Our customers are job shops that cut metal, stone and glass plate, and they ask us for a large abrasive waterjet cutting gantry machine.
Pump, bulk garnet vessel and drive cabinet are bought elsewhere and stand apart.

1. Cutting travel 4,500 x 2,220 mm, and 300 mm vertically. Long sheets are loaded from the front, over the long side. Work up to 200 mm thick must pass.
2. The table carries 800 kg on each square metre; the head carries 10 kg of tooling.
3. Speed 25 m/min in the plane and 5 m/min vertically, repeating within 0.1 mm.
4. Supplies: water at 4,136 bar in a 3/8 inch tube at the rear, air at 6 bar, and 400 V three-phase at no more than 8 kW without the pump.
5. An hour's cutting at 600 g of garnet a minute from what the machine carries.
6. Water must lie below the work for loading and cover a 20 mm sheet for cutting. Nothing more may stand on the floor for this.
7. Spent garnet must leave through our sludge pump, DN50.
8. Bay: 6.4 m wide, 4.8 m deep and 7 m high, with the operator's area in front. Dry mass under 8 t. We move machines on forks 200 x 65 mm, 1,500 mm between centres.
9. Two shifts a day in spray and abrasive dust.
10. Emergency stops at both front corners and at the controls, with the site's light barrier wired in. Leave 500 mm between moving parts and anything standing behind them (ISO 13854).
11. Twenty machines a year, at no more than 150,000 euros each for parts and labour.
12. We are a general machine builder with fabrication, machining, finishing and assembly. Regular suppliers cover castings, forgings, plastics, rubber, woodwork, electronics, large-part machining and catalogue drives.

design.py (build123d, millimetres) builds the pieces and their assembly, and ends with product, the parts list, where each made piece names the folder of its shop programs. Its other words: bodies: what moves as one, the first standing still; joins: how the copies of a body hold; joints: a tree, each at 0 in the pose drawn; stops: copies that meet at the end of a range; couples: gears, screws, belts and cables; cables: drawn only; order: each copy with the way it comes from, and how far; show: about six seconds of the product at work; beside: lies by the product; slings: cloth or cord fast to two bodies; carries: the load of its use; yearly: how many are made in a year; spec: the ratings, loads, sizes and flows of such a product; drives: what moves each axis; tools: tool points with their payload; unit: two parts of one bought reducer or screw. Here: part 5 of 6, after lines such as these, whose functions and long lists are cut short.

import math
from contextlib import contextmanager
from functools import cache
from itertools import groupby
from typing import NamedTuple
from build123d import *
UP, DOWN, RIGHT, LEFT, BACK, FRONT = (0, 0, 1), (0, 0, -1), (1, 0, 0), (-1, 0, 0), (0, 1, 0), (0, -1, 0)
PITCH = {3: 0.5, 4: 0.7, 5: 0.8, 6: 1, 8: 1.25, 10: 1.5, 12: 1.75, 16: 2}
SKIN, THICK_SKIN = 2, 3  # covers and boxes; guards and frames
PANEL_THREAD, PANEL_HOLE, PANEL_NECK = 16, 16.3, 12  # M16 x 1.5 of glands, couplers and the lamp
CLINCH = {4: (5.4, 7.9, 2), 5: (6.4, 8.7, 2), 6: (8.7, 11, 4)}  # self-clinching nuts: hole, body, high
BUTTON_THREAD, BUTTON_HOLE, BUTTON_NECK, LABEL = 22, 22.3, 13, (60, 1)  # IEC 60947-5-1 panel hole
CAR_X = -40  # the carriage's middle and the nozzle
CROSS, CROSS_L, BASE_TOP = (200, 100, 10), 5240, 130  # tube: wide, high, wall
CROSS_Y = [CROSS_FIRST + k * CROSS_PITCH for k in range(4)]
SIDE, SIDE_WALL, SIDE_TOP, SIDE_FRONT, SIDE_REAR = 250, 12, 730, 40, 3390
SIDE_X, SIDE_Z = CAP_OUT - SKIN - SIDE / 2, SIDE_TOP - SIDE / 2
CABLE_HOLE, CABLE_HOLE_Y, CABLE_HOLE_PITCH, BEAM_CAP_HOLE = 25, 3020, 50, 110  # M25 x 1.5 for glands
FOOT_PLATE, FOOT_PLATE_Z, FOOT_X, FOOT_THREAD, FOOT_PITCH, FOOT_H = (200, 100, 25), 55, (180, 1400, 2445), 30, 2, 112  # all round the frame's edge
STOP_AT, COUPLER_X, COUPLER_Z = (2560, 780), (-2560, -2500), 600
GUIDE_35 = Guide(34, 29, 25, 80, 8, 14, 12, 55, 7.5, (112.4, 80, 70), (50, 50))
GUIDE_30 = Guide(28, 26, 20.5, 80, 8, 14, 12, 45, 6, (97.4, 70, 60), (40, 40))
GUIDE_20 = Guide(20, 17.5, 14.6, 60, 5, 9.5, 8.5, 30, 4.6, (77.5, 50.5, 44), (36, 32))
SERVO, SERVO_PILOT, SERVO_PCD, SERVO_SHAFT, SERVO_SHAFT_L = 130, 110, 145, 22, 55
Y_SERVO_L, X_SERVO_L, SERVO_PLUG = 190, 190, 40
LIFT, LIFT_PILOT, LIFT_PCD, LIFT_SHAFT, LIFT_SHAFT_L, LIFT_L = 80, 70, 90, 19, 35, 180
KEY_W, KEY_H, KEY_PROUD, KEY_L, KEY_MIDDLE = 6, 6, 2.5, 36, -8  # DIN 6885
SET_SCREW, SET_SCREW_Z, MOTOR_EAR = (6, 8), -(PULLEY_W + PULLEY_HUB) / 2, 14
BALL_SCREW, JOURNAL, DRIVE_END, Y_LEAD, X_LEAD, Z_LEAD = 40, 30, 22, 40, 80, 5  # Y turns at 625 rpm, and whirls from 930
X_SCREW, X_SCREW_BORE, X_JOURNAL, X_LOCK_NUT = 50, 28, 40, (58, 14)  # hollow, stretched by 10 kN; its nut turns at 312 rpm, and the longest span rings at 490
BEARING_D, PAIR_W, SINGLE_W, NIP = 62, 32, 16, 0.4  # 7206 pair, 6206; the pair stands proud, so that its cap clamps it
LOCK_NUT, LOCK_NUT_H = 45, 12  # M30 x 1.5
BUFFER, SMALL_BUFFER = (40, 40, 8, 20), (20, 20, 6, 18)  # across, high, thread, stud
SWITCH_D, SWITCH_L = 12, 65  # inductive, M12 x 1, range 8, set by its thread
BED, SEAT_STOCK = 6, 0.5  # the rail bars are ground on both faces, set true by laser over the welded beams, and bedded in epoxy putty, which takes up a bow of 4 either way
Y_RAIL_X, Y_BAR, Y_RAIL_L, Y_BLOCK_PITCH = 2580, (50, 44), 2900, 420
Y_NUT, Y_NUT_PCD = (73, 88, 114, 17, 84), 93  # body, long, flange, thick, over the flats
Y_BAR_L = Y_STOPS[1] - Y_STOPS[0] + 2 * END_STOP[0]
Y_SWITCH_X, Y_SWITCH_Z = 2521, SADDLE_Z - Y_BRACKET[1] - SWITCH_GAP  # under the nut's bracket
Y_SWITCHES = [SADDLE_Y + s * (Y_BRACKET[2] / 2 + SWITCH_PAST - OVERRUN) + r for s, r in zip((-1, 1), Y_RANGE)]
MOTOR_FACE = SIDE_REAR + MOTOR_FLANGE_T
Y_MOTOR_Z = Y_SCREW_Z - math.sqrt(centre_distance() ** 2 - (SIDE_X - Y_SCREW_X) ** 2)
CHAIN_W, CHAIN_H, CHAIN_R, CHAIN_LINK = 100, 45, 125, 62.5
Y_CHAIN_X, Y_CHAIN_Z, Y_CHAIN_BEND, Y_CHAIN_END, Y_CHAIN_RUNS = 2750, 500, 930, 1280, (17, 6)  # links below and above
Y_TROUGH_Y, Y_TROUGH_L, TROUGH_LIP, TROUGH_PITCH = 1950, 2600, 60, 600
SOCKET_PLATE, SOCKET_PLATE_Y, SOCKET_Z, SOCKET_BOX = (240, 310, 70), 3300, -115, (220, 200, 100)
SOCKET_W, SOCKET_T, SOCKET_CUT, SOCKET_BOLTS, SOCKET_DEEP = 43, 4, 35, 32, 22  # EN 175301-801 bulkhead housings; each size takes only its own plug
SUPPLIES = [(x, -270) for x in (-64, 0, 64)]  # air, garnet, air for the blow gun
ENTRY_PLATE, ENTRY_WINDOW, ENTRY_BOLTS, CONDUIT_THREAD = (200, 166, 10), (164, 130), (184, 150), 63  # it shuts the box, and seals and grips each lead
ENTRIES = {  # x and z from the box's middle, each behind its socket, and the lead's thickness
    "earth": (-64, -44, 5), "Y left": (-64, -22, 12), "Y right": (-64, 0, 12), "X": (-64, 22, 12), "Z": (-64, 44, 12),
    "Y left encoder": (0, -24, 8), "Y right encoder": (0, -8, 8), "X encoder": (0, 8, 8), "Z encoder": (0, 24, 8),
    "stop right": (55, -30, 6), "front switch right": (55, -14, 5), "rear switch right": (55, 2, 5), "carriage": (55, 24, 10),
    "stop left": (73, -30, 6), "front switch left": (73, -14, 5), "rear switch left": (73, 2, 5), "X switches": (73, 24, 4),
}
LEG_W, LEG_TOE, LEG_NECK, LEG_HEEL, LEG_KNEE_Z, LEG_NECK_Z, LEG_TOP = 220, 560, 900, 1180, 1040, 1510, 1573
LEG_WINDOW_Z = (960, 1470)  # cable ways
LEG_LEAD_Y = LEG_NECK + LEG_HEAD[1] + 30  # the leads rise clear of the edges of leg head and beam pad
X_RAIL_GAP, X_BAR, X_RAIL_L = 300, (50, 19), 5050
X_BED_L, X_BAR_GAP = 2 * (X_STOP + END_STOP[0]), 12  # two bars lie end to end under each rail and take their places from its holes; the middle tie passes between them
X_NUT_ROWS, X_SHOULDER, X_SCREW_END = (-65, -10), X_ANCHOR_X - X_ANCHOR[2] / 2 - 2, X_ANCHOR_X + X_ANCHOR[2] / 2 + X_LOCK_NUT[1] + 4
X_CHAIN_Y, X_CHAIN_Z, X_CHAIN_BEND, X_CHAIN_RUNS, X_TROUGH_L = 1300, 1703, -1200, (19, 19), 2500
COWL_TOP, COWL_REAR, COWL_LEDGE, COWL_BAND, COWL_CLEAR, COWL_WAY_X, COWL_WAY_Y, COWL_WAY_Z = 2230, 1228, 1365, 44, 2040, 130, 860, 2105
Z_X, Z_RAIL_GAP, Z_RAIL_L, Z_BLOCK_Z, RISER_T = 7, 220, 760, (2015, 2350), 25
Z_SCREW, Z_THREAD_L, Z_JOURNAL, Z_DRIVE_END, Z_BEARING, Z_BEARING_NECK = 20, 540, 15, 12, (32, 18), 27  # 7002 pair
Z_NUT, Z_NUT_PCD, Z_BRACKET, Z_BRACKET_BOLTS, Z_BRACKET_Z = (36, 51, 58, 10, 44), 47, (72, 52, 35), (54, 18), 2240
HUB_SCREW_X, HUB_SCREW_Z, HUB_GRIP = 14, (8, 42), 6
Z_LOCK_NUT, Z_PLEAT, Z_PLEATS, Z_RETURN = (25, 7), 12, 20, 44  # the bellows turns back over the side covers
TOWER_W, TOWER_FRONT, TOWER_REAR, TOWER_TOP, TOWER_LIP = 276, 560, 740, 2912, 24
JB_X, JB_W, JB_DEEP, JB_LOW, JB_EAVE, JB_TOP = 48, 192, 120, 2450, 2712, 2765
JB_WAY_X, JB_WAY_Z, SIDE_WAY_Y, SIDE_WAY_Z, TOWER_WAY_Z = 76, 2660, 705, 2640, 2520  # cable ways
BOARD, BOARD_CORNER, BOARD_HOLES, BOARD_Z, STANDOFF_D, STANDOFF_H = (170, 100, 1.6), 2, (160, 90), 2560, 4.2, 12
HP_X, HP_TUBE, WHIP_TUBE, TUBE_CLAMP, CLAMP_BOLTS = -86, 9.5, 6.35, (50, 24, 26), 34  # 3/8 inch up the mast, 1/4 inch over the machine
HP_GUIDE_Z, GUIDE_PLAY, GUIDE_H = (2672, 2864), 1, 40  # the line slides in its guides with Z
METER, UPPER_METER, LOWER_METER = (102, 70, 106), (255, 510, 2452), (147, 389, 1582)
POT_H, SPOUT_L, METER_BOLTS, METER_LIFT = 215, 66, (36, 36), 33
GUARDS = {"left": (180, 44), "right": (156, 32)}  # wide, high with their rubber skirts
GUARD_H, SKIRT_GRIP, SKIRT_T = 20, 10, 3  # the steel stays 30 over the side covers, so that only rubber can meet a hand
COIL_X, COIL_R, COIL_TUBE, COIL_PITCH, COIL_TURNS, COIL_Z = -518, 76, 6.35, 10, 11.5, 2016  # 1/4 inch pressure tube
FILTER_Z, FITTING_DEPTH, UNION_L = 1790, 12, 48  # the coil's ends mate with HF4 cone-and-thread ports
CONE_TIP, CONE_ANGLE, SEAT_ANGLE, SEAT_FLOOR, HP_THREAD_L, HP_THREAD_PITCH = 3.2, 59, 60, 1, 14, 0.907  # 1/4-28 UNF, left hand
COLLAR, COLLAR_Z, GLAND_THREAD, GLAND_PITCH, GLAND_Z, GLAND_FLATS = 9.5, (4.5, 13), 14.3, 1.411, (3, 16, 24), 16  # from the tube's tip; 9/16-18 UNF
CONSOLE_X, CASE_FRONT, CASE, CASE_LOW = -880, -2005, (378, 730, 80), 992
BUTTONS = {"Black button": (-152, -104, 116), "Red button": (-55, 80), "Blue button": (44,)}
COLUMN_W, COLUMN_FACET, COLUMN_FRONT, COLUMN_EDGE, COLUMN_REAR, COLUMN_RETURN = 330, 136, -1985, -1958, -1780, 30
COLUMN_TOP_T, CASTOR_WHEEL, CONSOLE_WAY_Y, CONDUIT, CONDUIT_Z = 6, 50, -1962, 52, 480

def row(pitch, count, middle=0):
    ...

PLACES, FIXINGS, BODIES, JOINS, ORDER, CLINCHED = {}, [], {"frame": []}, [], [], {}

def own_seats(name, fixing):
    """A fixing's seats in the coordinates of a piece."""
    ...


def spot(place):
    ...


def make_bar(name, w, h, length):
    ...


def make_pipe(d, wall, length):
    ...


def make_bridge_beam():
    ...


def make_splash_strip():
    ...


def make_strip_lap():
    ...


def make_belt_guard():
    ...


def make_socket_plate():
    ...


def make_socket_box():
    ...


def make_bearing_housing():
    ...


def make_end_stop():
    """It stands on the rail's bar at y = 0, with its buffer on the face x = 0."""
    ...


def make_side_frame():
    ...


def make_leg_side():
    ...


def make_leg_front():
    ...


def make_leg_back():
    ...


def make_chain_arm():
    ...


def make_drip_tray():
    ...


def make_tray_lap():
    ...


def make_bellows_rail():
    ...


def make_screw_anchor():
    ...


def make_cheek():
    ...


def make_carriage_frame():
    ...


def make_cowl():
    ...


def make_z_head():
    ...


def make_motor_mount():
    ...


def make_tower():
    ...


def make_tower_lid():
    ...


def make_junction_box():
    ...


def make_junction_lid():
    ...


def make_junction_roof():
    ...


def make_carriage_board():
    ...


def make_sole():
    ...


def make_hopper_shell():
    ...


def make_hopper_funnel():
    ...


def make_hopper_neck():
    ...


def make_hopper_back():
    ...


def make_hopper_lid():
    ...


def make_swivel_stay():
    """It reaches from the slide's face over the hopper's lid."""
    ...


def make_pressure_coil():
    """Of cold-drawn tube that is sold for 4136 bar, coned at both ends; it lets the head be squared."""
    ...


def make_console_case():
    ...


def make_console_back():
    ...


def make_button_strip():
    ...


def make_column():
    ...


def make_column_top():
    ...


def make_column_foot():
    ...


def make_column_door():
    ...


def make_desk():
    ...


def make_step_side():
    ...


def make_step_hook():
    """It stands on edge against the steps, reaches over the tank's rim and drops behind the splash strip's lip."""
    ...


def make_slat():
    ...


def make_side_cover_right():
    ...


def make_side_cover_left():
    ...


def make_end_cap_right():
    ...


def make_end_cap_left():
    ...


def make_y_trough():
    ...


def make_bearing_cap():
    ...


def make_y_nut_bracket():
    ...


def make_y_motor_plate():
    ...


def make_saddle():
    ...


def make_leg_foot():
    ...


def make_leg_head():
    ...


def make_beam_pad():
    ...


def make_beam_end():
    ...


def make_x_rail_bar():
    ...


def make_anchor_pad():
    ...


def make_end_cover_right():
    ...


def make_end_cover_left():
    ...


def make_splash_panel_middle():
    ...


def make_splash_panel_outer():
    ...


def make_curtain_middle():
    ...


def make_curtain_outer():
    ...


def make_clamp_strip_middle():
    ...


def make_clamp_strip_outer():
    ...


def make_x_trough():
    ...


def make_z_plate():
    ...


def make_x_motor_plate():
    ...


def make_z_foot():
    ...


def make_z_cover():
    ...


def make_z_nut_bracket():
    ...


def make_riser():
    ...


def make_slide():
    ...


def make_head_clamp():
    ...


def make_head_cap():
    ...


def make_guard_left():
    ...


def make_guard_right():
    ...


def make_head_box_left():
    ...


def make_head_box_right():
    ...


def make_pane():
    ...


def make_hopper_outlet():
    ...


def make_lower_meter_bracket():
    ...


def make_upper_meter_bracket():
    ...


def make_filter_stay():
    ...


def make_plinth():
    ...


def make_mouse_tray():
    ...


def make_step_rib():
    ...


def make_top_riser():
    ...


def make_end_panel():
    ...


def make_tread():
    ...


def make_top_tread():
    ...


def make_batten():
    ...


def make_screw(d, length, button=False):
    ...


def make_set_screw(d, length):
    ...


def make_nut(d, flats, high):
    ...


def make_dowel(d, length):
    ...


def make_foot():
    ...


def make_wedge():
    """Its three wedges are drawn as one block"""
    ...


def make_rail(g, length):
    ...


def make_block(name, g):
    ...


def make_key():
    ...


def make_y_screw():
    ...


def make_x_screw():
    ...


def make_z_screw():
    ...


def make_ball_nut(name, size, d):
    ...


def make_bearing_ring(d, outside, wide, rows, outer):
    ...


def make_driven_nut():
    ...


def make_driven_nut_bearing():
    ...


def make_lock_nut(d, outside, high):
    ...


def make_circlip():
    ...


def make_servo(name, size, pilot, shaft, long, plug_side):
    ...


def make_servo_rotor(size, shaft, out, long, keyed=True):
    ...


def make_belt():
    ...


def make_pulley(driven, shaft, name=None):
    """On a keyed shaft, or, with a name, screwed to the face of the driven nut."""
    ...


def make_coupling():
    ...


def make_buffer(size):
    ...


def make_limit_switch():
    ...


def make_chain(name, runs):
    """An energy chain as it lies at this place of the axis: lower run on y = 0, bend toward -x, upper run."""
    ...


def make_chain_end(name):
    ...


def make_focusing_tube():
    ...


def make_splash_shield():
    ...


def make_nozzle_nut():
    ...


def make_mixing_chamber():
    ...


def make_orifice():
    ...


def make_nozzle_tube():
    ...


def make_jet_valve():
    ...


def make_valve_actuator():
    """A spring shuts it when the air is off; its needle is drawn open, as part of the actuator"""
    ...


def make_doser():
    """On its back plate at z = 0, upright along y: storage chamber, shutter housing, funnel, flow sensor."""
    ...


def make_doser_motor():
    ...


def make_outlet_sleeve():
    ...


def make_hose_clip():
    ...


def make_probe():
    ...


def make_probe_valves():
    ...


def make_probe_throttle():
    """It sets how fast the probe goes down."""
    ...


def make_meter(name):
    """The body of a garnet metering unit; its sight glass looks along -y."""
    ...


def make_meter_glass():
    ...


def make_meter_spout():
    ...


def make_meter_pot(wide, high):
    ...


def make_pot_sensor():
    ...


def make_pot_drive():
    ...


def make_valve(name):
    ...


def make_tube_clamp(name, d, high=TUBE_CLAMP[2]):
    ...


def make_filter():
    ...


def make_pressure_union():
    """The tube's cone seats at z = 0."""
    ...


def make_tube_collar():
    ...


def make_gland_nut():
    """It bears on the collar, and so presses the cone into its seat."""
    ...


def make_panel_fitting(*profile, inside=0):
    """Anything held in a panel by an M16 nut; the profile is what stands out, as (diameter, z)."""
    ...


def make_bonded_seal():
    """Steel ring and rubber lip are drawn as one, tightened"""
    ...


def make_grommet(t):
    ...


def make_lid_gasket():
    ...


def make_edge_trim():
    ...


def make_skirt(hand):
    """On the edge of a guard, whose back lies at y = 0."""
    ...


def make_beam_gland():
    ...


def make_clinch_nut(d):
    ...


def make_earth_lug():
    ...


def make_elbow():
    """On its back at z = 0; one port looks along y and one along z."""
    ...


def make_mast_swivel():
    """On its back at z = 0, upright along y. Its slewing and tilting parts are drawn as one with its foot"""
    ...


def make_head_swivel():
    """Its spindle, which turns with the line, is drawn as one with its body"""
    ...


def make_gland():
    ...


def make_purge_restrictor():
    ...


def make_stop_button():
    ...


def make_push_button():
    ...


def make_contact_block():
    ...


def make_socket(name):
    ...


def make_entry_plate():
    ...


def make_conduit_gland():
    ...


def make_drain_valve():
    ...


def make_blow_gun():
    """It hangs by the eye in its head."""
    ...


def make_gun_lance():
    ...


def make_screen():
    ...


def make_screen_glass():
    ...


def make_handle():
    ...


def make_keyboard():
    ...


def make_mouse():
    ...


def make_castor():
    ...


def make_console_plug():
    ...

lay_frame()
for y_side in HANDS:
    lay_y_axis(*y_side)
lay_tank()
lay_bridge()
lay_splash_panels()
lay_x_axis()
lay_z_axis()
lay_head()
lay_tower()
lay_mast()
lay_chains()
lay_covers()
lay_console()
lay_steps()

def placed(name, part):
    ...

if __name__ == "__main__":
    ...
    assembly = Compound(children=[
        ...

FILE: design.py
        *placed("Slat", make_slat()),  # Slat
        *placed("Splash strip", make_splash_strip()),  # Splash strip
        *placed("Strip lap", make_strip_lap()),  # Strip lap
        *placed("Side cover right", make_side_cover_right()),  # Side cover right
        *placed("Side cover left", make_side_cover_left()),  # Side cover left
        *placed("End cap right", make_end_cap_right()),  # End cap right
        *placed("End cap left", make_end_cap_left()),  # End cap left
        *placed("Belt guard", make_belt_guard()),  # Belt guard
        *placed("Socket plate", make_socket_plate()),  # Socket plate
        *placed("Socket box", make_socket_box()),  # Socket box
        *placed("Y trough", make_y_trough()),  # Y trough
        *placed("Bearing housing", make_bearing_housing()),  # Bearing housing
        *placed("Bearing cap", make_bearing_cap()),  # Bearing cap
        *placed("Y nut bracket", make_y_nut_bracket()),  # Y nut bracket
        *placed("Y motor plate", make_y_motor_plate()),  # Y motor plate
        *placed("End stop", make_end_stop()),  # End stop
        *placed("Side frame", make_side_frame()),  # Side frame
        *placed("Saddle", make_saddle()),  # Saddle
        *placed("Leg foot", make_leg_foot()),  # Leg foot
        *placed("Leg side", make_leg_side()),  # Leg side
        *placed("Leg front", make_leg_front()),  # Leg front
        *placed("Leg back", make_leg_back()),  # Leg back
        *placed("Leg head", make_leg_head()),  # Leg head
        *placed("Chain arm", make_chain_arm()),  # Chain arm
        *placed("Bridge beam", make_bridge_beam()),  # Bridge beam
        *placed("Beam pad", make_beam_pad()),  # Beam pad
        *placed("Beam end", make_beam_end()),  # Beam end
        *placed("X rail bar", make_x_rail_bar()),  # X rail bar
        *placed("Anchor pad", make_anchor_pad()),  # Anchor pad
        *placed("Screw anchor", make_screw_anchor()),  # Screw anchor
        *placed("End cover right", make_end_cover_right()),  # End cover right
        *placed("End cover left", make_end_cover_left()),  # End cover left
        *placed("Drip tray", make_drip_tray()),  # Drip tray
        *placed("Tray lap", make_tray_lap()),  # Tray lap
        *placed("Bellows rail", make_bellows_rail()),  # Bellows rail
        *placed("Splash panel middle", make_splash_panel_middle()),  # Splash panel middle
        *placed("Splash panel outer", make_splash_panel_outer()),  # Splash panel outer
        *placed("Curtain middle", make_curtain_middle()),  # Curtain middle
        *placed("Curtain outer", make_curtain_outer()),  # Curtain outer
        *placed("Clamp strip middle", make_clamp_strip_middle()),  # Clamp strip middle
        *placed("Clamp strip outer", make_clamp_strip_outer()),  # Clamp strip outer
        *placed("X trough", make_x_trough()),  # X trough
        *placed("Cheek", make_cheek()),  # Cheek
        *placed("Z plate", make_z_plate()),  # Z plate
        *placed("X motor plate", make_x_motor_plate()),  # X motor plate
        *placed("Cowl", make_cowl()),  # Cowl
        *placed("Carriage frame", make_carriage_frame()),  # Carriage frame
        *placed("Z foot", make_z_foot()),  # Z foot
        *placed("Z cover", make_z_cover()),  # Z cover
        *placed("Z head", make_z_head()),  # Z head
        *placed("Motor mount", make_motor_mount()),  # Motor mount
        *placed("Z nut bracket", make_z_nut_bracket()),  # Z nut bracket
        *placed("Riser", make_riser()),  # Riser
        *placed("Slide", make_slide()),  # Slide
        *placed("Sole", make_sole()),  # Sole
        *placed("Head clamp", make_head_clamp()),  # Head clamp
        *placed("Head cap", make_head_cap()),  # Head cap
        *placed("Guard left", make_guard_left()),  # Guard left
        *placed("Guard right", make_guard_right()),  # Guard right
        *placed("Head box left", make_head_box_left()),  # Head box left
        *placed("Head box right", make_head_box_right()),  # Head box right
        *placed("Pane", make_pane()),  # Pane
        *placed("Hopper back", make_hopper_back()),  # Hopper back
        *placed("Hopper funnel", make_hopper_funnel()),  # Hopper funnel
        *placed("Hopper shell", make_hopper_shell()),  # Hopper shell
        *placed("Hopper neck", make_hopper_neck()),  # Hopper neck
        *placed("Hopper outlet", make_hopper_outlet()),  # Hopper outlet
        *placed("Hopper lid", make_hopper_lid()),  # Hopper lid
        *placed("Lower meter bracket", make_lower_meter_bracket()),  # Lower meter bracket
        *placed("Upper meter bracket", make_upper_meter_bracket()),  # Upper meter bracket
        *placed("Pressure coil", make_pressure_coil()),  # Pressure coil
        *placed("Filter stay", make_filter_stay()),  # Filter stay
        *placed("Swivel stay", make_swivel_stay()),  # Swivel stay
        *placed("Tower", make_tower()),  # Tower
        *placed("Tower lid", make_tower_lid()),  # Tower lid
        *placed("Junction box", make_junction_box()),  # Junction box
        *placed("Junction lid", make_junction_lid()),  # Junction lid
        *placed("Junction roof", make_junction_roof()),  # Junction roof
        *placed("Carriage board", make_carriage_board()),  # Carriage board
        *placed("Plinth", make_plinth()),  # Plinth
        *placed("Column", make_column()),  # Column
        *placed("Column foot", make_column_foot()),  # Column foot
        *placed("Column top", make_column_top()),  # Column top
        *placed("Column door", make_column_door()),  # Column door
        *placed("Desk", make_desk()),  # Desk
        *placed("Console case", make_console_case()),  # Console case
        *placed("Console back", make_console_back()),  # Console back
        *placed("Button strip", make_button_strip()),  # Button strip
        *placed("Mouse tray", make_mouse_tray()),  # Mouse tray
        *placed("Step side", make_step_side()),  # Step side
        *placed("Step rib", make_step_rib()),  # Step rib
        *placed("Top riser", make_top_riser()),  # Top riser
        *placed("End panel", make_end_panel()),  # End panel
        *placed("Tread", make_tread()),  # Tread
        *placed("Top tread", make_top_tread()),  # Top tread
        *placed("Batten", make_batten()),  # Batten
        *placed("Step hook", make_step_hook()),  # Step hook
        *placed("Foot", make_foot()),  # Foot
        *placed("Foot nut", make_nut(FOOT_THREAD, 46, 15)),  # Foot nut
        *placed("Levelling wedge", make_wedge()),  # Levelling wedge
        *placed("Drain valve", make_drain_valve()),  # Drain valve
        *placed("Coupler", make_panel_fitting((24, 0), (24, 8), (20, 8), (20, 14), (26, 14), (26, 36), (22, 40), inside=7)),  # Coupler
        *placed("Bonded seal", make_bonded_seal()),  # Bonded seal
        *placed("Panel nut", make_nut(PANEL_THREAD, 20, 5)),  # Panel nut
        *placed("Y rail", make_rail(GUIDE_35, Y_RAIL_L)),  # Y rail
        *placed("Y rail bed", make_bar("Y rail bed", Y_BAR_L, Y_BAR[0], BED)),  # Y rail bed
        *placed("X rail bed", make_bar("X rail bed", X_BED_L, X_BAR[0], BED)),  # X rail bed
        *placed("Y block", make_block("Y block", GUIDE_35)),  # Y block
        *placed("X rail", make_rail(GUIDE_30, X_RAIL_L)),  # X rail
        *placed("X block", make_block("X block", GUIDE_30)),  # X block
        *placed("Z rail", make_rail(GUIDE_20, Z_RAIL_L)),  # Z rail
        *placed("Z block", make_block("Z block", GUIDE_20)),  # Z block
        *placed("Y screw", make_y_screw()),  # Y screw
        *placed("Y nut", make_ball_nut("Y nut", Y_NUT, BALL_SCREW)),  # Y nut
        *placed("X screw", make_x_screw()),  # X screw
        *placed("X nut", make_driven_nut()),  # X nut
        *placed("X nut bearing", make_driven_nut_bearing()),  # X nut bearing
        *placed("Z screw", make_z_screw()),  # Z screw
        *placed("Z nut", make_ball_nut("Z nut", Z_NUT, Z_SCREW)),  # Z nut
        *placed("Thrust bearing outer", make_bearing_ring(JOURNAL, BEARING_D, PAIR_W, 2, True)),  # Thrust bearing outer
        *placed("Thrust bearing inner", make_bearing_ring(JOURNAL, BEARING_D, PAIR_W, 2, False)),  # Thrust bearing inner
        *placed("Support bearing outer", make_bearing_ring(JOURNAL, BEARING_D, SINGLE_W, 1, True)),  # Support bearing outer
        *placed("Support bearing inner", make_bearing_ring(JOURNAL, BEARING_D, SINGLE_W, 1, False)),  # Support bearing inner
        *placed("Z bearing outer", make_bearing_ring(Z_JOURNAL, *Z_BEARING, 2, True)),  # Z bearing outer
        *placed("Z bearing inner", make_bearing_ring(Z_JOURNAL, *Z_BEARING, 2, False)),  # Z bearing inner
        *placed("Lock nut M30", make_lock_nut(JOURNAL, LOCK_NUT, LOCK_NUT_H)),  # Lock nut M30
        *placed("Lock nut M40", make_lock_nut(X_JOURNAL, *X_LOCK_NUT)),  # Lock nut M40
        *placed("Lock nut M15", make_lock_nut(Z_JOURNAL, *Z_LOCK_NUT)),  # Lock nut M15
        *placed("Circlip", make_circlip()),  # Circlip
        *placed("Y motor", make_servo("Y motor", SERVO, SERVO_PILOT, SERVO_SHAFT, Y_SERVO_L, BACK)),  # Y motor
        *placed("Y motor rotor", make_servo_rotor(SERVO, SERVO_SHAFT, SERVO_SHAFT_L, Y_SERVO_L)),  # Y motor rotor
        *placed("X motor", make_servo("X motor", SERVO, SERVO_PILOT, SERVO_SHAFT, X_SERVO_L, BACK)),  # X motor
        *placed("X motor rotor", make_servo_rotor(SERVO, SERVO_SHAFT, SERVO_SHAFT_L, X_SERVO_L)),  # X motor rotor
        *placed("Z motor", make_servo("Z motor", LIFT, LIFT_PILOT, LIFT_SHAFT, LIFT_L, FRONT)),  # Z motor
        *placed("Z motor rotor", make_servo_rotor(LIFT, LIFT_SHAFT, LIFT_SHAFT_L, LIFT_L, keyed=False)),  # Z motor rotor
        *placed("Motor pulley", make_pulley(False, SERVO_SHAFT)),  # Motor pulley
        *placed("Y screw pulley", make_pulley(True, DRIVE_END)),  # Y screw pulley
        *placed("Belt", make_belt()),  # Belt
        *placed("X nut pulley", make_pulley(True, X_SCREW + 4, "X nut pulley")),  # X nut pulley
        *placed("Key", make_key()),  # Key
        *placed("Coupling", make_coupling()),  # Coupling
        *placed("Buffer", make_buffer(BUFFER)),  # Buffer
        *placed("Small buffer", make_buffer(SMALL_BUFFER)),  # Small buffer
        *placed("Limit switch", make_limit_switch()),  # Limit switch
        *placed("Switch nut", make_nut(SWITCH_D, 18, 6)),  # Switch nut
        *placed("Y chain", make_chain("Y chain", Y_CHAIN_RUNS)),  # Y chain
        *placed("X chain", make_chain("X chain", X_CHAIN_RUNS)),  # X chain
        *placed("Chain end", make_chain_end("Chain end")),  # Chain end
        *placed("Socket", make_socket("Socket")),  # Socket
        *placed("Drive socket", make_socket("Drive socket")),  # Drive socket
        *placed("Encoder socket", make_socket("Encoder socket")),  # Encoder socket
        *placed("Entry plate", make_entry_plate()),  # Entry plate
        *placed("Conduit gland", make_conduit_gland()),  # Conduit gland
        *placed("Conduit nut", make_nut(CONDUIT_THREAD, 70, 7)),  # Conduit nut
        *placed("Nozzle tube", make_nozzle_tube()),  # Nozzle tube
        *placed("Jet valve", make_jet_valve()),  # Jet valve
        *placed("Valve actuator", make_valve_actuator()),  # Valve actuator
        *placed("Orifice", make_orifice()),  # Orifice
        *placed("Mixing chamber", make_mixing_chamber()),  # Mixing chamber
        *placed("Focusing tube", make_focusing_tube()),  # Focusing tube
        *placed("Nozzle nut", make_nozzle_nut()),  # Nozzle nut
        *placed("Splash shield", make_splash_shield()),  # Splash shield
        *placed("Doser", make_doser()),  # Doser
        *placed("Doser motor", make_doser_motor()),  # Doser motor
        *placed("Probe", make_probe()),  # Probe
        *placed("Probe valves", make_probe_valves()),  # Probe valves
        *placed("Pot sensor", make_pot_sensor()),  # Pot sensor
        *placed("Pot drive", make_pot_drive()),  # Pot drive
        *placed("Filter", make_filter()),  # Filter
        *placed("Stop button", make_stop_button()),  # Stop button
        *placed("Contact block", make_contact_block()),  # Contact block
        *placed("Blow gun", make_blow_gun()),  # Blow gun
        *placed("Gun lance", make_gun_lance()),  # Gun lance
        *placed("Screen", make_screen()),  # Screen
        *placed("Screen glass", make_screen_glass()),  # Screen glass
        *placed("Handle", make_handle()),  # Handle
        *placed("Keyboard", make_keyboard()),  # Keyboard
        *placed("Mouse", make_mouse()),  # Mouse
        *placed("Castor", make_castor()),  # Castor
        *placed("Console plug", make_console_plug()),  # Console plug
        *placed("Upper meter", make_meter("Upper meter")),  # Upper meter
        *placed("Upper meter glass", make_meter_glass()),  # Upper meter glass
        *placed("Upper meter spout", make_meter_spout()),  # Upper meter spout
        *placed("Upper meter pot", make_meter_pot(METER[0], POT_H)),  # Upper meter pot
        *placed("Lower meter", make_meter("Lower meter")),  # Lower meter
        *placed("Lower meter glass", make_meter_glass()),  # Lower meter glass
        *placed("Lower meter spout", make_meter_spout()),  # Lower meter spout
        *placed("Lower meter pot", make_meter_pot(60, 50)),  # Lower meter pot
        *placed("Jet pilot valve", make_valve("Jet pilot valve")),  # Jet pilot valve
        *placed("Valve island", make_valve("Valve island")),  # Valve island
        *placed("Coil clamp", make_tube_clamp("Coil clamp", COIL_TUBE)),  # Coil clamp
        *placed("Mast clamp", make_tube_clamp("Mast clamp", HP_TUBE)),  # Mast clamp
        *placed("Line guide", make_tube_clamp("Line guide", WHIP_TUBE + GUIDE_PLAY, GUIDE_H)),  # Line guide
        *placed("Coil union", make_pressure_union()),  # Coil union
        *placed("Tube collar", make_tube_collar()),  # Tube collar
        *placed("Gland nut", make_gland_nut()),  # Gland nut
        *placed("Mast swivel", make_mast_swivel()),  # Mast swivel
        *placed("Head swivel", make_head_swivel()),  # Head swivel
        *placed("Pressure elbow", make_elbow()),  # Pressure elbow
        *placed("Grommet", make_grommet(SKIN)),  # Grommet
        *placed("Console grommet", make_grommet(THICK_SKIN)),  # Console grommet
        *placed("Edge trim", make_edge_trim()),  # Edge trim
        *placed("Guard skirt left", make_skirt("left")),  # Guard skirt left
        *placed("Guard skirt right", make_skirt("right")),  # Guard skirt right
        *placed("Beam gland", make_beam_gland()),  # Beam gland
        *placed("Gland lock nut", make_nut(CABLE_HOLE, 30, 4)),  # Gland lock nut
        *placed("Lid gasket", make_lid_gasket()),  # Lid gasket
        *placed("Earth lug", make_earth_lug()),  # Earth lug
        *placed("Garnet coupler", make_panel_fitting((24, 0), (24, 8), (18, 8), (18, 36), (15, 40), inside=11)),  # Garnet coupler
        *placed("Clinch nut M4", make_clinch_nut(4)),  # Clinch nut M4
        *placed("Clinch nut M5", make_clinch_nut(5)),  # Clinch nut M5
        *placed("Clinch nut M6", make_clinch_nut(6)),  # Clinch nut M6
        *placed("Purge restrictor", make_purge_restrictor()),  # Purge restrictor
        *placed("Outlet sleeve", make_outlet_sleeve()),  # Outlet sleeve
        *placed("Hose clip", make_hose_clip()),  # Hose clip
        *placed("Cable gland", make_gland()),  # Cable gland
        *placed("Lamp", make_panel_fitting((24, 0), (24, 6), (20, 6), (20, 16), (12, 20))),  # Lamp
        *placed("Vent plug", make_panel_fitting((22, 0), (22, 5), (18, 6), (18, 16), (14, 18))),  # Vent plug
        *placed("Probe throttle", make_probe_throttle()),  # Probe throttle
        *placed("Standoff", make_pipe(STANDOFF_D, (STANDOFF_D - 3) / 2, STANDOFF_H)),  # Standoff
        *placed("Stop label", make_pipe(LABEL[0], (LABEL[0] - BUTTON_HOLE) / 2, LABEL[1])),  # Stop label
        *placed("Black button", make_push_button()),  # Black button
        *placed("Red button", make_push_button()),  # Red button
        *placed("Blue button", make_push_button()),  # Blue button
        *placed("Set screw M6x8", make_set_screw(*SET_SCREW)),  # Set screw M6x8
        *placed("Set screw M10x20", make_set_screw(10, 20)),  # Set screw M10x20
        *placed("Nut M6", make_nut(6, 10, 5.2)),  # Nut M6
        *placed("Dowel 12x40", make_dowel(12, 40)),  # Dowel 12x40
        *placed("Wood dowel", make_dowel(8, 30)),  # Wood dowel
        *placed("Cap screw M3x6", make_screw(3, 6)),  # Cap screw M3x6
        *placed("Cap screw M4x10", make_screw(4, 10)),  # Cap screw M4x10
        *placed("Cap screw M4x16", make_screw(4, 16)),  # Cap screw M4x16
        *placed("Cap screw M4x30", make_screw(4, 30)),  # Cap screw M4x30
        *placed("Cap screw M4x35", make_screw(4, 35)),  # Cap screw M4x35
        *placed("Cap screw M4x45", make_screw(4, 45)),  # Cap screw M4x45
        *placed("Cap screw M5x16", make_screw(5, 16)),  # Cap screw M5x16
        *placed("Cap screw M5x20", make_screw(5, 20)),  # Cap screw M5x20

        *placed("Cap screw M5x25", make_screw(5, 25)),  # Cap screw M5x25
        *placed("Cap screw M5x35", make_screw(5, 35)),  # Cap screw M5x35
        *placed("Cap screw M6x12", make_screw(6, 12)),  # Cap screw M6x12
        *placed("Cap screw M6x16", make_screw(6, 16)),  # Cap screw M6x16
        *placed("Cap screw M6x20", make_screw(6, 20)),  # Cap screw M6x20
        *placed("Cap screw M6x25", make_screw(6, 25)),  # Cap screw M6x25
        *placed("Cap screw M6x30", make_screw(6, 30)),  # Cap screw M6x30
        *placed("Cap screw M6x35", make_screw(6, 35)),  # Cap screw M6x35
        *placed("Cap screw M6x40", make_screw(6, 40)),  # Cap screw M6x40
        *placed("Cap screw M8x20", make_screw(8, 20)),  # Cap screw M8x20
        *placed("Cap screw M8x25", make_screw(8, 25)),  # Cap screw M8x25
        *placed("Cap screw M8x30", make_screw(8, 30)),  # Cap screw M8x30
        *placed("Cap screw M8x35", make_screw(8, 35)),  # Cap screw M8x35
        *placed("Cap screw M8x45", make_screw(8, 45)),  # Cap screw M8x45
        *placed("Cap screw M8x50", make_screw(8, 50)),  # Cap screw M8x50
        *placed("Cap screw M8x80", make_screw(8, 80)),  # Cap screw M8x80
        *placed("Cap screw M10x16", make_screw(10, 16)),  # Cap screw M10x16
        *placed("Cap screw M10x25", make_screw(10, 25)),  # Cap screw M10x25
        *placed("Cap screw M10x35", make_screw(10, 35)),  # Cap screw M10x35
        *placed("Cap screw M10x40", make_screw(10, 40)),  # Cap screw M10x40
        *placed("Cap screw M10x130", make_screw(10, 130)),  # Cap screw M10x130
        *placed("Cap screw M12x40", make_screw(12, 40)),  # Cap screw M12x40
        *placed("Cap screw M12x100", make_screw(12, 100)),  # Cap screw M12x100
        *placed("Cap screw M12x130", make_screw(12, 130)),  # Cap screw M12x130
        *placed("Cap screw M16x40", make_screw(16, 40)),  # Cap screw M16x40
        *placed("Cap screw M16x45", make_screw(16, 45)),  # Cap screw M16x45
        *placed("Button screw M4x8", make_screw(4, 8, button=True)),  # Button screw M4x8
        *placed("Button screw M4x10", make_screw(4, 10, button=True)),  # Button screw M4x10
        *placed("Button screw M4x14", make_screw(4, 14, button=True)),  # Button screw M4x14
        *placed("Button screw M5x8", make_screw(5, 8, button=True)),  # Button screw M5x8
        *placed("Button screw M5x10", make_screw(5, 10, button=True)),  # Button screw M5x10
        *placed("Button screw M5x12", make_screw(5, 12, button=True)),  # Button screw M5x12
        *placed("Button screw M5x25", make_screw(5, 25, button=True)),  # Button screw M5x25
        *placed("Button screw M6x12", make_screw(6, 12, button=True)),  # Button screw M6x12
        *placed("Button screw M6x16", make_screw(6, 16, button=True)),  # Button screw M6x16
        *placed("Button screw M8x16", make_screw(8, 16, button=True)),  # Button screw M8x16
    ])


# ======== The product

FRAME_PAINT, BRIDGE_PAINT, BLACK_PAINT, DARK_PAINT, LIGHT_PAINT, BRUSHED = "#141517 paint", "#1470c4 paint", "#111214 paint", "#3a3b3e paint", "#b9b5ad paint", "stainless steel"
MADE = {
    ("mild steel S235", FRAME_PAINT): (
        "Cross member", "Joist", "Post", "Side beam right", "Side beam left", "Outrigger", "Mast", "Mast foot", "Beam cap", "Motor flange",
        "Y rail bar", "Bearing pad", "Foot plate", "Wedge plate", "Cross middle", "Fork tube",
    ),
    ("mild steel S235", BRIDGE_PAINT): (
        "Saddle", "Leg foot", "Leg side", "Leg front", "Leg back", "Leg head", "Bridge beam", "Beam pad", "Beam end", "X rail bar", "Anchor pad",
    ),
    ("stainless steel 304", BRUSHED): (
        "Floor middle", "Floor side", "Fork pocket", "Front wall", "Side wall", "Rear wall", "Long rib", "Side rib", "Pipe stub", "Air hood", "Stand",
        "Hook", "Bearer", "Splash strip", "Strip lap", "Side cover right", "Side cover left", "Side frame", "Drip tray", "Splash panel middle",
        "Splash panel outer", "Clamp strip middle", "Clamp strip outer", "Cowl", "Carriage frame", "Head box left", "Head box right", "Hopper back",
        "Hopper funnel", "Hopper shell", "Hopper neck", "Hopper outlet", "Hopper lid", "Lower meter bracket", "Upper meter bracket", "Filter stay",
        "Tower", "Tower lid", "Junction box", "Junction lid", "Junction roof", "Sludge duct", "Bellows rail", "Z cover", "Swivel stay", "Tray lap",
    ),
    ("steel DC01", BLACK_PAINT): (
        "End cap right", "End cap left", "Belt guard", "Socket plate", "Socket box", "End cover right", "End cover left", "Guard left", "Guard right",
    ),
    ("mild steel S235", "zinc steel"): ("Bearing cap", "Y motor plate", "End stop"),
    ("galvanised steel DX51D", "zinc steel"): ("Slat", "Y trough", "Chain arm", "X trough"),
    ("aluminium 6061-T6", "aluminium"): (
        "Cheek", "Z plate", "X motor plate", "Z foot", "Z head", "Motor mount", "Z nut bracket", "Riser", "Slide", "Sole", "Head clamp", "Head cap",
    ),
    ("steel C45", "blackened steel"): ("Bearing housing", "Y nut bracket", "Screw anchor"),
    ("mild steel S235", "galvanised steel"): ("Wear plate",),
    ("aluminium 5052-H32", DARK_PAINT): ("Desk", "Console case", "Console back"),
    ("aluminium 5052-H32", BLACK_PAINT): ("Mouse tray",),
    ("steel DC01", LIGHT_PAINT): ("Column", "Column door"),
    ("acrylic", "clear"): ("Pane",),
    ("silicone", "#d9d2c8 rubber"): ("Curtain middle", "Curtain outer"),
    ("plywood", "#b5651f paint"): ("Step side", "Step rib", "Top riser", "End panel", "Tread", "Top tread", "Batten", "Step hook"),
    ("stainless steel 316", "stainless steel"): ("Pressure coil",),
    ("FR4", "green plastic"): ("Carriage board",),
    ("aluminium 5052-H32", "#5f8fc8 paint"): ("Button strip",),
    ("mild steel S235", LIGHT_PAINT): ("Column foot", "Column top"),
    ("mild steel S235", DARK_PAINT): ("Plinth",),
}


def thread(male, d, pitch, start, end):
    """Between two points, or two heights on the piece's axis."""
    return {"male": male, "d": d, "pitch": pitch, "from": list(start) if isinstance(start, tuple) else [0, 0, start], "to": list(end) if isinstance(end, tuple) else [0, 0, end]}


def tapped(name):
    """The threads that screws find in a bought part."""
    holes = {spot(seat): (f, seat) for f in FIXINGS if f.into == name for seat in own_seats(name, f)}
    return [thread(False, f.d, PITCH[f.d], tuple(seat.position), tuple((seat * Pos(0, 0, f.grip - f.length - 1)).position)) for f, seat in holes.values()]


def bought(what, material, finish, grams, *threads):
    return {"bought": what, "material": material, "finish": finish, "grams": grams, "threads": list(threads)}


def pulley_thread(shaft):
    return thread(False, SET_SCREW[0], PITCH[SET_SCREW[0]], (shaft / 2 + KEY_PROUD + SET_SCREW[1], 0, SET_SCREW_Z), (shaft / 2 + KEY_PROUD, 0, SET_SCREW_Z))


STEEL, HARD, INOX, ALU = "steel C45", "bearing steel 100Cr6", "stainless steel 316", "aluminium 6061-T6"
PANEL_MALE, BUTTON_MALE = thread(True, PANEL_THREAD, 1.5, 0, -PANEL_NECK), thread(True, BUTTON_THREAD, 1.5, 0, -BUTTON_NECK)
Y_BALL_SCREW = "ball screw 40 x 40 with flanged nut, wipers and lubricant reservoir, machined ends"
X_BALL_SCREW = "hollow ball screw 50 x 80 with driven nut in its bearing, wipers and lubricant reservoir"
Z_BALL_SCREW = "ball screw 20 x 5 with flanged nut, wipers and lubricant reservoir, machined end"
Y_SERVO = "AC servomotor 400 V 2 kW, 9.55 Nm, 2000 rpm, multi-turn absolute encoder, PTC thermal protector"
X_SERVO = "AC servomotor 400 V 2 kW, 9.55 Nm, 2000 rpm, multi-turn absolute encoder, PTC thermal protector"
Z_SERVO = "AC servomotor 400 V 750 W, 2.4 Nm, 3000 rpm, absolute encoder, 24 V brake 3.2 Nm, PTC thermal protector"
HEAD = "abrasive cutting head 4136 bar with air-opened valve, two garnet inlets and a suction port, orifice 0.35, focusing tube 1.02"
DOSER_UNIT, PROBE_UNIT = "garnet doser 24 V 12 W, 0 to 600 g/min set by 0 to 10 V, with shut-off solenoid and flow signal", "pneumatic height probe, stroke 300, with sensor, regulator, quick exhaust and one valve 24 V 4 W"
UPPER_UNIT, LOWER_UNIT = "garnet metering unit with pot and level sensor, 24 V 10 W", "suction metering unit with sight glass and air ejector"  # the lower one draws garnet into the head before piercing
BOUGHT = {
    **{name: bought(f"pleated {name.lower()}, coated polyester", "fabric", "#0c0c0e fabric", grams) for name, grams in (("Bridge bellows right", 8300), ("Bridge bellows left", 8300), ("Side beam bellows front", 2200), ("Side beam bellows rear", 2200), ("Lift axis bellows", 130))},
    "Foot": bought("levelling foot M30x2, 30 kN", STEEL, "blackened steel", 1500, thread(True, FOOT_THREAD, FOOT_PITCH, 38, FOOT_H)),
    "Foot nut": bought("thin nut M30x2", STEEL, "zinc steel", 130, thread(False, FOOT_THREAD, FOOT_PITCH, 0, 15)),
    "Levelling wedge": bought("bolt-on levelling wedge 100 x 80, 55 high, 40 kN, with spindle extension 800", STEEL, "blackened steel", 3800),
    "Drain valve": bought("ball valve DN50 with weld ends", INOX, "stainless steel", 3400),
    "Coupler": bought("bulkhead quick coupler M16x1.5", "brass C360", "nickel", 110, PANEL_MALE),
    "Bonded seal": bought("bonded seal M16, 16.7 x 24 x 1.5, nitrile, 400 bar", "steel DC01", "zinc steel", 2),
    "Panel nut": bought("panel nut M16x1.5", "brass C360", "nickel", 6, thread(False, PANEL_THREAD, 1.5, 0, 5)),
    "Y rail": bought("profile rail 35 x 2900, ground", HARD, "steel", 18200),
    **{f"{axis} rail bed": bought("mineral-filled epoxy levelling putty", "resin", "#4a4c50 plastic", grams) for axis, grams in (("Y", 1450), ("X", 2450))},
    "Y block": bought("preloaded ball block 35 with scrapers, lubricant reservoirs and grease nipple", HARD, "steel", 1450),
    "X rail": bought("profile rail 30 x 5050, ground", HARD, "steel", 22600),
    "X block": bought("preloaded ball block 30 with scrapers, lubricant reservoirs and grease nipple", HARD, "steel", 880),
    "Z rail": bought("profile rail 20 x 760, ground", HARD, "steel", 1680),
    "Z block": bought("preloaded ball block 20 with scrapers, lubricant reservoirs and grease nipple", HARD, "steel", 300),
    "Y screw": bought(Y_BALL_SCREW, HARD, "steel", 30000, thread(True, JOURNAL, 1.5, PAIR_W - 2, PAIR_W + LOCK_NUT_H + 2)),
    "Y nut": bought(Y_BALL_SCREW, HARD, "steel", 2300),
    "X screw": bought(X_BALL_SCREW, HARD, "steel", 50000, *[thread(True, X_JOURNAL, 1.5, s * (X_SCREW_END - 22), s * X_SCREW_END) for s in (-1, 1)]),
    "X nut": bought(X_BALL_SCREW, HARD, "steel", 2800),
    "X nut bearing": bought(X_BALL_SCREW, HARD, "steel", 4200),
    "Z screw": bought(Z_BALL_SCREW, HARD, "steel", 1300, thread(True, Z_JOURNAL, 1, Z_BEARING[1] - 2, Z_BEARING[1] + Z_LOCK_NUT[1] + 2)),
    "Z nut": bought(Z_BALL_SCREW, HARD, "steel", 350),
    **{f"{name} {ring_name}": bought(what, HARD, "steel", grams) for name, what, grams in (("Thrust bearing", "angular contact bearing pair 7206 DB, sealed", 200), ("Support bearing", "ball bearing 6206-2RS", 100), ("Z bearing", "angular contact bearing pair 7002 DB, sealed", 30)) for ring_name in ("outer", "inner")},
    "Lock nut M30": bought("precision lock nut M30x1.5 with locking pins", STEEL, "blackened steel", 80, thread(False, JOURNAL, 1.5, 0, LOCK_NUT_H)),
    "Lock nut M40": bought("precision lock nut M40x1.5 with locking pins", STEEL, "blackened steel", 140, thread(False, X_JOURNAL, 1.5, 0, X_LOCK_NUT[1])),
    "Lock nut M15": bought("precision lock nut M15x1 with locking pins", STEEL, "blackened steel", 16, thread(False, Z_JOURNAL, 1, 0, Z_LOCK_NUT[1])),
    "Circlip": bought("circlip DIN 471 30 x 1.5", "spring steel", "blackened steel", 4) | {"flexible": True},
    "Y motor": bought(Y_SERVO, ALU, "black paint", 6200),
    "Y motor rotor": bought(Y_SERVO, STEEL, "steel", 2600),
    "X motor": bought(X_SERVO, ALU, "black paint", 6200),
    "X motor rotor": bought(X_SERVO, STEEL, "steel", 2600),
    "Z motor": bought(Z_SERVO, ALU, "black paint", 2700),
    "Z motor rotor": bought(Z_SERVO, STEEL, "steel", 1000),
    "Motor pulley": bought("timing pulley HTD 5M-25, 24 teeth, bore 22", STEEL, "blackened steel", 250, pulley_thread(SERVO_SHAFT)),
    "Y screw pulley": bought("timing pulley HTD 5M-25, 72 teeth, bore 22", ALU, "aluminium", 820, pulley_thread(DRIVE_END)),
    "X nut pulley": bought("timing pulley HTD 5M-25, 72 teeth, flange mounted", ALU, "aluminium", 660),
    "Belt": bought("timing belt HTD 670-5M-25", "rubber CR", "black rubber", 62) | {"flexible": True},
    "Key": bought("parallel key DIN 6885 A 6 x 6 x 36", STEEL, "steel", 10),
    "Coupling": bought("bellows coupling 10 Nm with clamping hubs 12 and 19", ALU, "aluminium", 130, *[thread(False, 4, PITCH[4], (HUB_SCREW_X, 0.5, z), (HUB_SCREW_X, 13, z)) for z in HUB_SCREW_Z]),
    "Buffer": bought("polyurethane buffer 40 x 40, M8, 90 Shore A", "rubber PU", "black rubber", 85, thread(True, BUFFER[2], 1.25, 0, -BUFFER[3])),
    "Small buffer": bought("polyurethane buffer 20 x 20, M6, 95 Shore A", "rubber PU", "black rubber", 14, thread(True, SMALL_BUFFER[2], 1, 0, -SMALL_BUFFER[3])),
    "Limit switch": bought("inductive switch M12x1, 24 V, PNP NC, range 8 on all metals, with lead", "brass C360", "nickel", 30, thread(True, SWITCH_D, 1, 0, 8 - SWITCH_L)),
    "Switch nut": {"bought": "ISO4035 M12x1"},
    "Y chain": bought("energy chain 100 x 45, R125, 29 links", "PA6-GF30", "black plastic", 3400),
    "X chain": bought("energy chain 100 x 45, R125, 44 links", "PA6-GF30", "black plastic", 5200),
    "Chain end": bought("end bracket for energy chain 100 x 45", "PA6-GF30", "black plastic", 90),
    "Drive socket": bought("bulkhead connector 24B with gasket, 24 poles and earth, IP65, 500 V 16 A", ALU, "#8c8880 paint", 330),
    "Encoder socket": bought("bulkhead connector 10B with gasket, 42 poles and earth, IP65, 250 V 10 A", ALU, "#8c8880 paint", 200),
    "Socket": bought("bulkhead connector 16B with gasket, 72 poles and earth, IP65, 250 V 10 A", ALU, "#8c8880 paint", 260),
    "Entry plate": bought("cable entry plate with gasket and strain relief for 17 leads, IP66", "PA6", "black plastic", 330),
    "Conduit gland": bought("conduit gland M63x1.5 for a conduit of 52, IP66", "PA6", "black plastic", 90, thread(True, CONDUIT_THREAD, 1.5, 0, -14)),
    "Conduit nut": bought("lock nut M63x1.5", "PA6", "black plastic", 10, thread(False, CONDUIT_THREAD, 1.5, 0, 7)),
    "Nozzle tube": bought(HEAD, INOX, "stainless steel", 310, thread(True, 16, 1, 94, 108), thread(True, 16, 1, 230, 242)),
    "Jet valve": bought(HEAD, INOX, "stainless steel", 950, thread(False, 16, 1, 230, 242), thread(False, 24, 1.5, 272, 262)),
    "Valve actuator": bought(HEAD, ALU, "#1b1c22 paint", 680, thread(True, 24, 1.5, 272, 262)),
    "Orifice": bought(HEAD, INOX, "stainless steel", 3),
    "Mixing chamber": bought(HEAD, INOX, "stainless steel", 240, thread(False, 16, 1, 108, 94), thread(True, 16, 1, 68, 56)),
    "Focusing tube": bought(HEAD, "tungsten carbide", "steel", 48),
    "Nozzle nut": bought(HEAD, INOX, "stainless steel", 60, thread(False, 16, 1, 68, 56)),
    "Splash shield": bought(HEAD, "TPU", "#6b4a34 plastic", 22),
    "Doser": bought(DOSER_UNIT, ALU, "aluminium", 2800),
    "Doser motor": bought(DOSER_UNIT, ALU, "black paint", 1100),
    "Probe": bought(PROBE_UNIT, ALU, "aluminium", 3600),
    "Probe valves": bought(PROBE_UNIT, "PA6-GF30", "#15182a plastic", 500),
    "Upper meter": bought(UPPER_UNIT, ALU, "#6e4326 paint", 1500),
    "Upper meter glass": bought(UPPER_UNIT, "PC", "#d8d6d0 plastic", 50),
    "Upper meter spout": bought(UPPER_UNIT, "TPU", "#d8381a plastic", 40),
    "Upper meter pot": bought(UPPER_UNIT, ALU, "#ece6d8 paint", 800),
    "Pot sensor": bought(UPPER_UNIT, "PA6", "#2a62b0 plastic", 30),
    "Pot drive": bought(UPPER_UNIT, ALU, "black paint", 400),
    "Lower meter": bought(LOWER_UNIT, ALU, "#6e4326 paint", 1500),
    "Lower meter glass": bought(LOWER_UNIT, "PC", "#d8d6d0 plastic", 50),
    "Lower meter spout": bought(LOWER_UNIT, "TPU", "#d8381a plastic", 40),
    "Lower meter pot": bought(LOWER_UNIT, ALU, "#ece6d8 paint", 180),
    "Jet pilot valve": bought("solenoid valve 3/2, 24 V 5 W, 6 bar", ALU, "black paint", 300),
    "Valve island": bought("air manifold with one solenoid valve 3/2, 24 V 5 W, 6 bar", ALU, "black paint", 600),
    "Coil clamp": bought("tube clamp DIN 3015, 6.35", ALU, "aluminium", 70),
    "Mast clamp": bought("tube clamp DIN 3015, 9.5", ALU, "aluminium", 70),
    "Line guide": bought("sliding tube guide DIN 3015, 6.35", "PP", "#b9b5ad plastic", 40),
    "Coil union": bought("high-pressure union 1/4 inch HF4, 4136 bar", INOX, "stainless steel", 150, thread(False, GLAND_THREAD, GLAND_PITCH, FITTING_DEPTH, SEAT_FLOOR)),
    "Tube collar": bought("high-pressure collar 1/4-28 UNF, left hand", INOX, "stainless steel", 3, thread(False, COIL_TUBE, -HP_THREAD_PITCH, *COLLAR_Z)),
    "Gland nut": bought("high-pressure gland 9/16-18 UNF for 1/4 inch tube", INOX, "stainless steel", 22, thread(True, GLAND_THREAD, GLAND_PITCH, *GLAND_Z[:2])),
    "Mast swivel": bought("dual-axis high-pressure swivel, 3/8 inch in, 1/4 inch out, with glands and collars, 4136 bar", INOX, "stainless steel", 1350),
    "Head swivel": bought("high-pressure swivel 90 degrees, 1/4 inch, with glands and collars, 4136 bar", INOX, "stainless steel", 520),
    "Filter": bought("high-pressure line filter 1/4 inch HF4, 4136 bar", INOX, "stainless steel", 680, thread(False, GLAND_THREAD, GLAND_PITCH, 0, SEAT_FLOOR - FITTING_DEPTH)),
    "Pressure elbow": bought("high-pressure elbow 3/8 inch with gland nuts and mounting holes, 4136 bar", INOX, "stainless steel", 440),
    **{name: bought(f"rubber grommet for a 35 mm hole, 35 x 28, {t} mm panel", "rubber", "black rubber", 5.5) | {"flexible": True} for name, t in (("Grommet", SKIN), ("Console grommet", THICK_SKIN))},
    "Edge trim": bought("self-adhesive edge trim, 400 long", "rubber NBR", "black rubber", 16),
    **{f"Guard skirt {hand}": bought(f"self-adhesive edge profile with a soft lip of {high - GUARD_H}, {long} long", "rubber EPDM", "black rubber", round(long * high / 330)) for hand, (long, high) in GUARDS.items()},
    "Beam gland": bought("cable gland M25x1.5 with multiple insert", "brass C360", "nickel", 55, thread(True, CABLE_HOLE, 1.5, 0, -11)),
    "Gland lock nut": bought("lock nut M25x1.5", "brass C360", "nickel", 10, thread(False, CABLE_HOLE, 1.5, 0, 4)),
    "Lid gasket": bought("self-adhesive closed-cell EPDM foam gasket 8 x 6", "foam", "black rubber", 6),
    "Earth lug": bought("ring terminal M6 for 6 mm2, toothed", "copper", "tin", 2),
    "Garnet coupler": bought("bulkhead hose nipple M16x1.5, bore 11", "stainless steel 420", "steel", 50, PANEL_MALE),
    **{f"Clinch nut M{d}": {"bought": f"CLINCH M{d}", "material": "stainless steel 420", "finish": "stainless steel"} for d in CLINCH},  # the hardened kind, for stainless sheet
    "Purge restrictor": bought("bulkhead restrictor M16x1.5 for a hose of 10, orifice 0.3, 5 l/min at 6 bar", "brass C360", "nickel", 28, PANEL_MALE),
    "Outlet sleeve": bought("abrasion-resistant hose 25 x 31, 48 long", "rubber NR", "black rubber", 15),
    "Hose clip": bought("worm-drive hose clip 20 to 32, DIN 3017", "stainless steel 304", "stainless steel", 15),
    "Cable gland": bought("cable gland M16x1.5 for 4 to 10, IP68", "PA6", "#2a62b0 plastic", 9, PANEL_MALE),
    "Lamp": bought("LED signal lamp 24 V 0.5 W, red", "PC", "#c8281a plastic", 12, PANEL_MALE),
    "Vent plug": bought("breather plug M16x1.5, IP66", "PA6", "black plastic", 6, PANEL_MALE),
    "Probe throttle": bought("one-way flow control valve for a hose of 6, 6 bar", ALU, "#ece6d8 paint", 70),
    "Standoff": {"bought": "STANDOFF M3x12"},
    "Stop label": bought("yellow backing disc 60", "PVC", "#e8b020 plastic", 3),
    "Stop button": bought("emergency stop head 40, turn to release", "PA6", "#d8321a plastic", 45, BUTTON_MALE),
    "Contact block": bought("contact block with ring nut, two contacts 24 V 2 A", "PA6", "black plastic", 30, thread(False, BUTTON_THREAD, 1.5, 0, 15)),
    **{name: bought(f"push button head 22, {name.split()[0].lower()}", "PA6", finish, 22, BUTTON_MALE) for name, finish in zip(BUTTONS, ("black plastic", "#b02a18 plastic", "#1f4f9a plastic"))},
    "Blow gun": bought("blow gun 6 bar with bent lance", "PA6", "#1c2a48 plastic", 130),
    "Gun lance": bought("blow gun 6 bar with bent lance", "brass C360", "nickel", 25),
    "Screen": bought("panel PC with 22 inch touch screen, 24 V 60 W", ALU, "#0d0d0f paint", 6000),
    "Screen glass": bought("panel PC with 22 inch touch screen, 24 V 60 W", "glass", "#08090b plastic", 830),
    "Handle": bought("bow handle 276, M8", ALU, "#eeeae2 paint", 380),
    "Keyboard": bought("sealed industrial keyboard, USB 5 V", "ABS", "#f1ebdf plastic", 900),
    "Mouse": bought("sealed mouse, USB 5 V", "silicone", "#202124 rubber", 130),
    "Castor": bought("swivel castor 50 with brake, 60 kg", "steel DC01", "zinc steel", 330),
    "Console plug": bought("flange socket with angled plug, 24 V", "zinc", "#8c8880 paint", 220),
    "Set screw M6x8": {"bought": "ISO4026 M6x8"},
    "Set screw M10x20": {"bought": "ISO4026 M10x20"},
    "Nut M6": {"bought": "ISO4032 M6"},
    "Dowel 12x40": {"bought": "ISO2338 12x40"},
    "Wood dowel": bought("fluted wood dowel 8 x 30", "beech", "beech", 1),
}
for piece_name, entry in BOUGHT.items():
    if "threads" in entry:
        entry["threads"] += tapped(piece_name)
SCREWS = {name: {"bought": f"{'ISO4762' if name.startswith('Cap') else 'ISO7380'} {name.split()[-1]}"} for name in PLACES if name.startswith(("Cap screw", "Button screw"))}
PIECES = {name: {"folder": name.lower().replace(" ", "_"), "material": material, "finish": finish} for (material, finish), names in MADE.items() for name in names}
PIECES["Foot plate"]["threads"] = [thread(False, FOOT_THREAD, FOOT_PITCH, 0, FOOT_PLATE[2])]
for piece_name in ("Side beam right", "Side beam left", "Bridge beam", "Z foot", "Z head"):
    PIECES[piece_name]["threads"] = [hole | {"pitch": 1} for hole in tapped(piece_name) if hole["d"] == SWITCH_D]


def cable(d, finish, *way, bend=None):
    """A way is bodies, each followed by its points. With a bend radius it runs straight between corners; without, it hangs in a smooth curve."""
    stations, through = [], []
    for item in way:
        if isinstance(item, str):
            body = item
        else:
            stations.append((body, Vector(item)))
    for k, (body, p) in enumerate(stations):
        before, after = p - stations[max(k - 1, 0)][1], stations[min(k + 1, len(stations) - 1)][1] - p
        if bend and before.length and after.length:
            cut = min(bend * math.tan(math.radians(before.get_angle(after)) / 2), before.length / 2.02, after.length / 2.02)
            marks = [(p - before.normalized() * cut, before), (p + after.normalized() * cut, after)]
        else:
            marks = [(p, sum((v.normalized() for v in (before, after) if v.length), Vector()))]
        through += [[body, [round(v, 1) for v in q], [round(v, 3) for v in heading.normalized()]] for q, heading in marks]
    return {"d": d, "finish": finish, "through": through}


def behind(x, z, depth):
    """Where a lead leaves a socket or coupler of the socket plate, and its straight length out past the box."""
    return [(SIDE_X - x, SOCKET_PLATE_Y - back, SIDE_TOP - SIDE + z) for back in (depth - THICK_SKIN, SOCKET_BOX[2] + 60)]


LEADS = {name: behind(x, SOCKET_Z + z, SOCKET_DEEP) for name, (x, z, _) in ENTRIES.items()}
AIR, GARNET, GUN_AIR = (behind(x, z, PANEL_NECK) for x, z in SUPPLIES)
POWER_LEAD, ENCODER_LEAD, SIGNAL_LEAD, AIR_LINE, CLEAR_HOSE, TUBING = "#e2701c rubber", "#2f8a46 rubber", "black rubber", "#2a6cc8 plastic", "#cfcabf plastic", "stainless steel"
EARTH_LEAD = "#9ab82a plastic"


def into_beam(side, start, hole, lane):
    """From the socket plate up into a side beam; to the left one along the rear cross member."""
    y, lane_y = row(CABLE_HOLE_PITCH, 3, CABLE_HOLE_Y)[hole], CROSS_Y[-1] + CROSS[0] / 2 + 10 + 14 * lane
    across = [(SIDE_X - 300, lane_y, BASE_TOP + 8), (300 - SIDE_X, lane_y, BASE_TOP + 8)] if side < 0 else []
    return ["frame", *start, *across, (side * SIDE_X, y, SIDE_TOP - SIDE - 110), (side * SIDE_X, y, SIDE_Z)]


def to_bridge(start, lane, layer=0):
    """From the socket plate through the Y chain and the right leg. Lane and layer are its place in the chain."""
    x, low, high = Y_CHAIN_X + lane, Y_CHAIN_Z + CHAIN_H / 2 + layer, Y_CHAIN_Z + CHAIN_H / 2 + 2 * CHAIN_R - layer
    rear, z, front = Y_TROUGH_Y + Y_TROUGH_L / 2 + 120, start[1][2], Y_CHAIN_BEND - CHAIN_R + layer
    way = ["frame", *start, (x, start[1][1], z), (x, rear, z), (x, rear, low), (x, front + 73, low), (x, front, low + 73), (x, front, high - 73), (x, front + 73, high)]
    return way + ["bridge", (x, Y_CHAIN_END + 160, high), (x, Y_CHAIN_END + 160, LEG_WINDOW_Z[0]), *[(x, LEG_HEEL - 120, z) for z in LEG_WINDOW_Z], (x, max(X_CHAIN_Y + lane, LEG_LEAD_Y), LEG_WINDOW_Z[1])]


def x_chain(lane):
    """Through the X chain, and up through the cowl's ledge."""
    y, low, high, left = X_CHAIN_Y + lane, X_CHAIN_Z + CHAIN_H / 2, X_CHAIN_Z + CHAIN_H / 2 + 2 * CHAIN_R, X_CHAIN_BEND - CHAIN_R
    way = [(Y_CHAIN_X + lane, y, low), (left + 73, y, low), (left, y, low + 73), (left, y, high - 73), (left + 73, y, high)]
    return way + ["carriage", (CAR_X + COWL_WAY_X + lane, y, high), (CAR_X + COWL_WAY_X + lane, y, COWL_WAY_Z)]


def to_carriage(start, lane):
    return to_bridge(start, lane) + x_chain(lane)


def to_tower(start, lane):
    """On through the cowl, and into the tower's back."""
    x = CAR_X + lane + 30
    return to_carriage(start, lane) + [(CAR_X + COWL_WAY_X + lane, 1100, COWL_WAY_Z), (x, 1000, COWL_WAY_Z + 45), (x, COWL_WAY_Y, COWL_WAY_Z + 45), (x, COWL_WAY_Y, TOWER_WAY_Z)]


def side_cables(side, hand):
    """Motor, encoder, stop button and limit switches of one side beam."""
    x, plug_z, lane = side * SIDE_X, Y_MOTOR_Z + SERVO / 2 + SERVO_PLUG - 14, 3
    leads = [
        cable(d, finish, *into_beam(side, start, hole, hole), (x + s * 85, 3190, plug_z), (x + s * 85, y, plug_z), (x + s * 12, y, plug_z), bend=3 * d)
        for d, finish, start, hole, s, y in ((12, POWER_LEAD, LEADS[f"Y {hand}"], 2, 1, MOTOR_FACE - 0.45 * Y_SERVO_L), (8, ENCODER_LEAD, LEADS[f"Y {hand} encoder"], 1, -1, MOTOR_FACE + 42 - Y_SERVO_L))
    ]
    stop, switch_x = side * STOP_AT[0], side * Y_SWITCH_X
    leads.append(cable(6, SIGNAL_LEAD, *into_beam(side, LEADS[f"stop {hand}"], 0, lane), (x, 14, SIDE_Z + 30), (stop, 14, STOP_AT[1] - 80), (stop, 14, STOP_AT[1] - 14), bend=18))
    for k, (end, y) in enumerate(zip(("front", "rear"), Y_SWITCHES)):
        leads.append(cable(5, SIGNAL_LEAD, *into_beam(side, LEADS[f"{end} switch {hand}"], 0, lane + 1 + k), (switch_x, y, SIDE_Z), (switch_x, y, Y_SWITCH_Z - SWITCH_L), bend=16))
    return leads


def board_plug(x, y):
    """Straight back onto a plug of the carriage board."""
    return [(JB_X + x + 2, TOWER_FRONT - out, BOARD_Z + y) for out in (70, STANDOFF_H + BOARD[2] + 2)]


def into_box(x, z):
    """From the tower through one hole of the junction box's gland."""
    return [(JB_WAY_X + x, TOWER_FRONT + y, JB_WAY_Z + z) for y in (50, -70)]


def to_console(u):
    """From the floor conduit up the column into the screen's case."""
    x = CONSOLE_X + u
    return ["frame", (x, COLUMN_REAR - 20, CONDUIT_Z), (x, CONSOLE_WAY_Y, CONDUIT_Z), (x, CONSOLE_WAY_Y, CASE_LOW + 18), (x, CASE_FRONT + 66, CASE_LOW + 50)]


def slack(x, y, z, r):
    """One hanging turn, which pays out as Z goes down."""
    return [(x + 3 * k, y - r * math.cos(k * math.pi / 2), z - r * math.sin(k * math.pi / 2)) for k in range(5)]
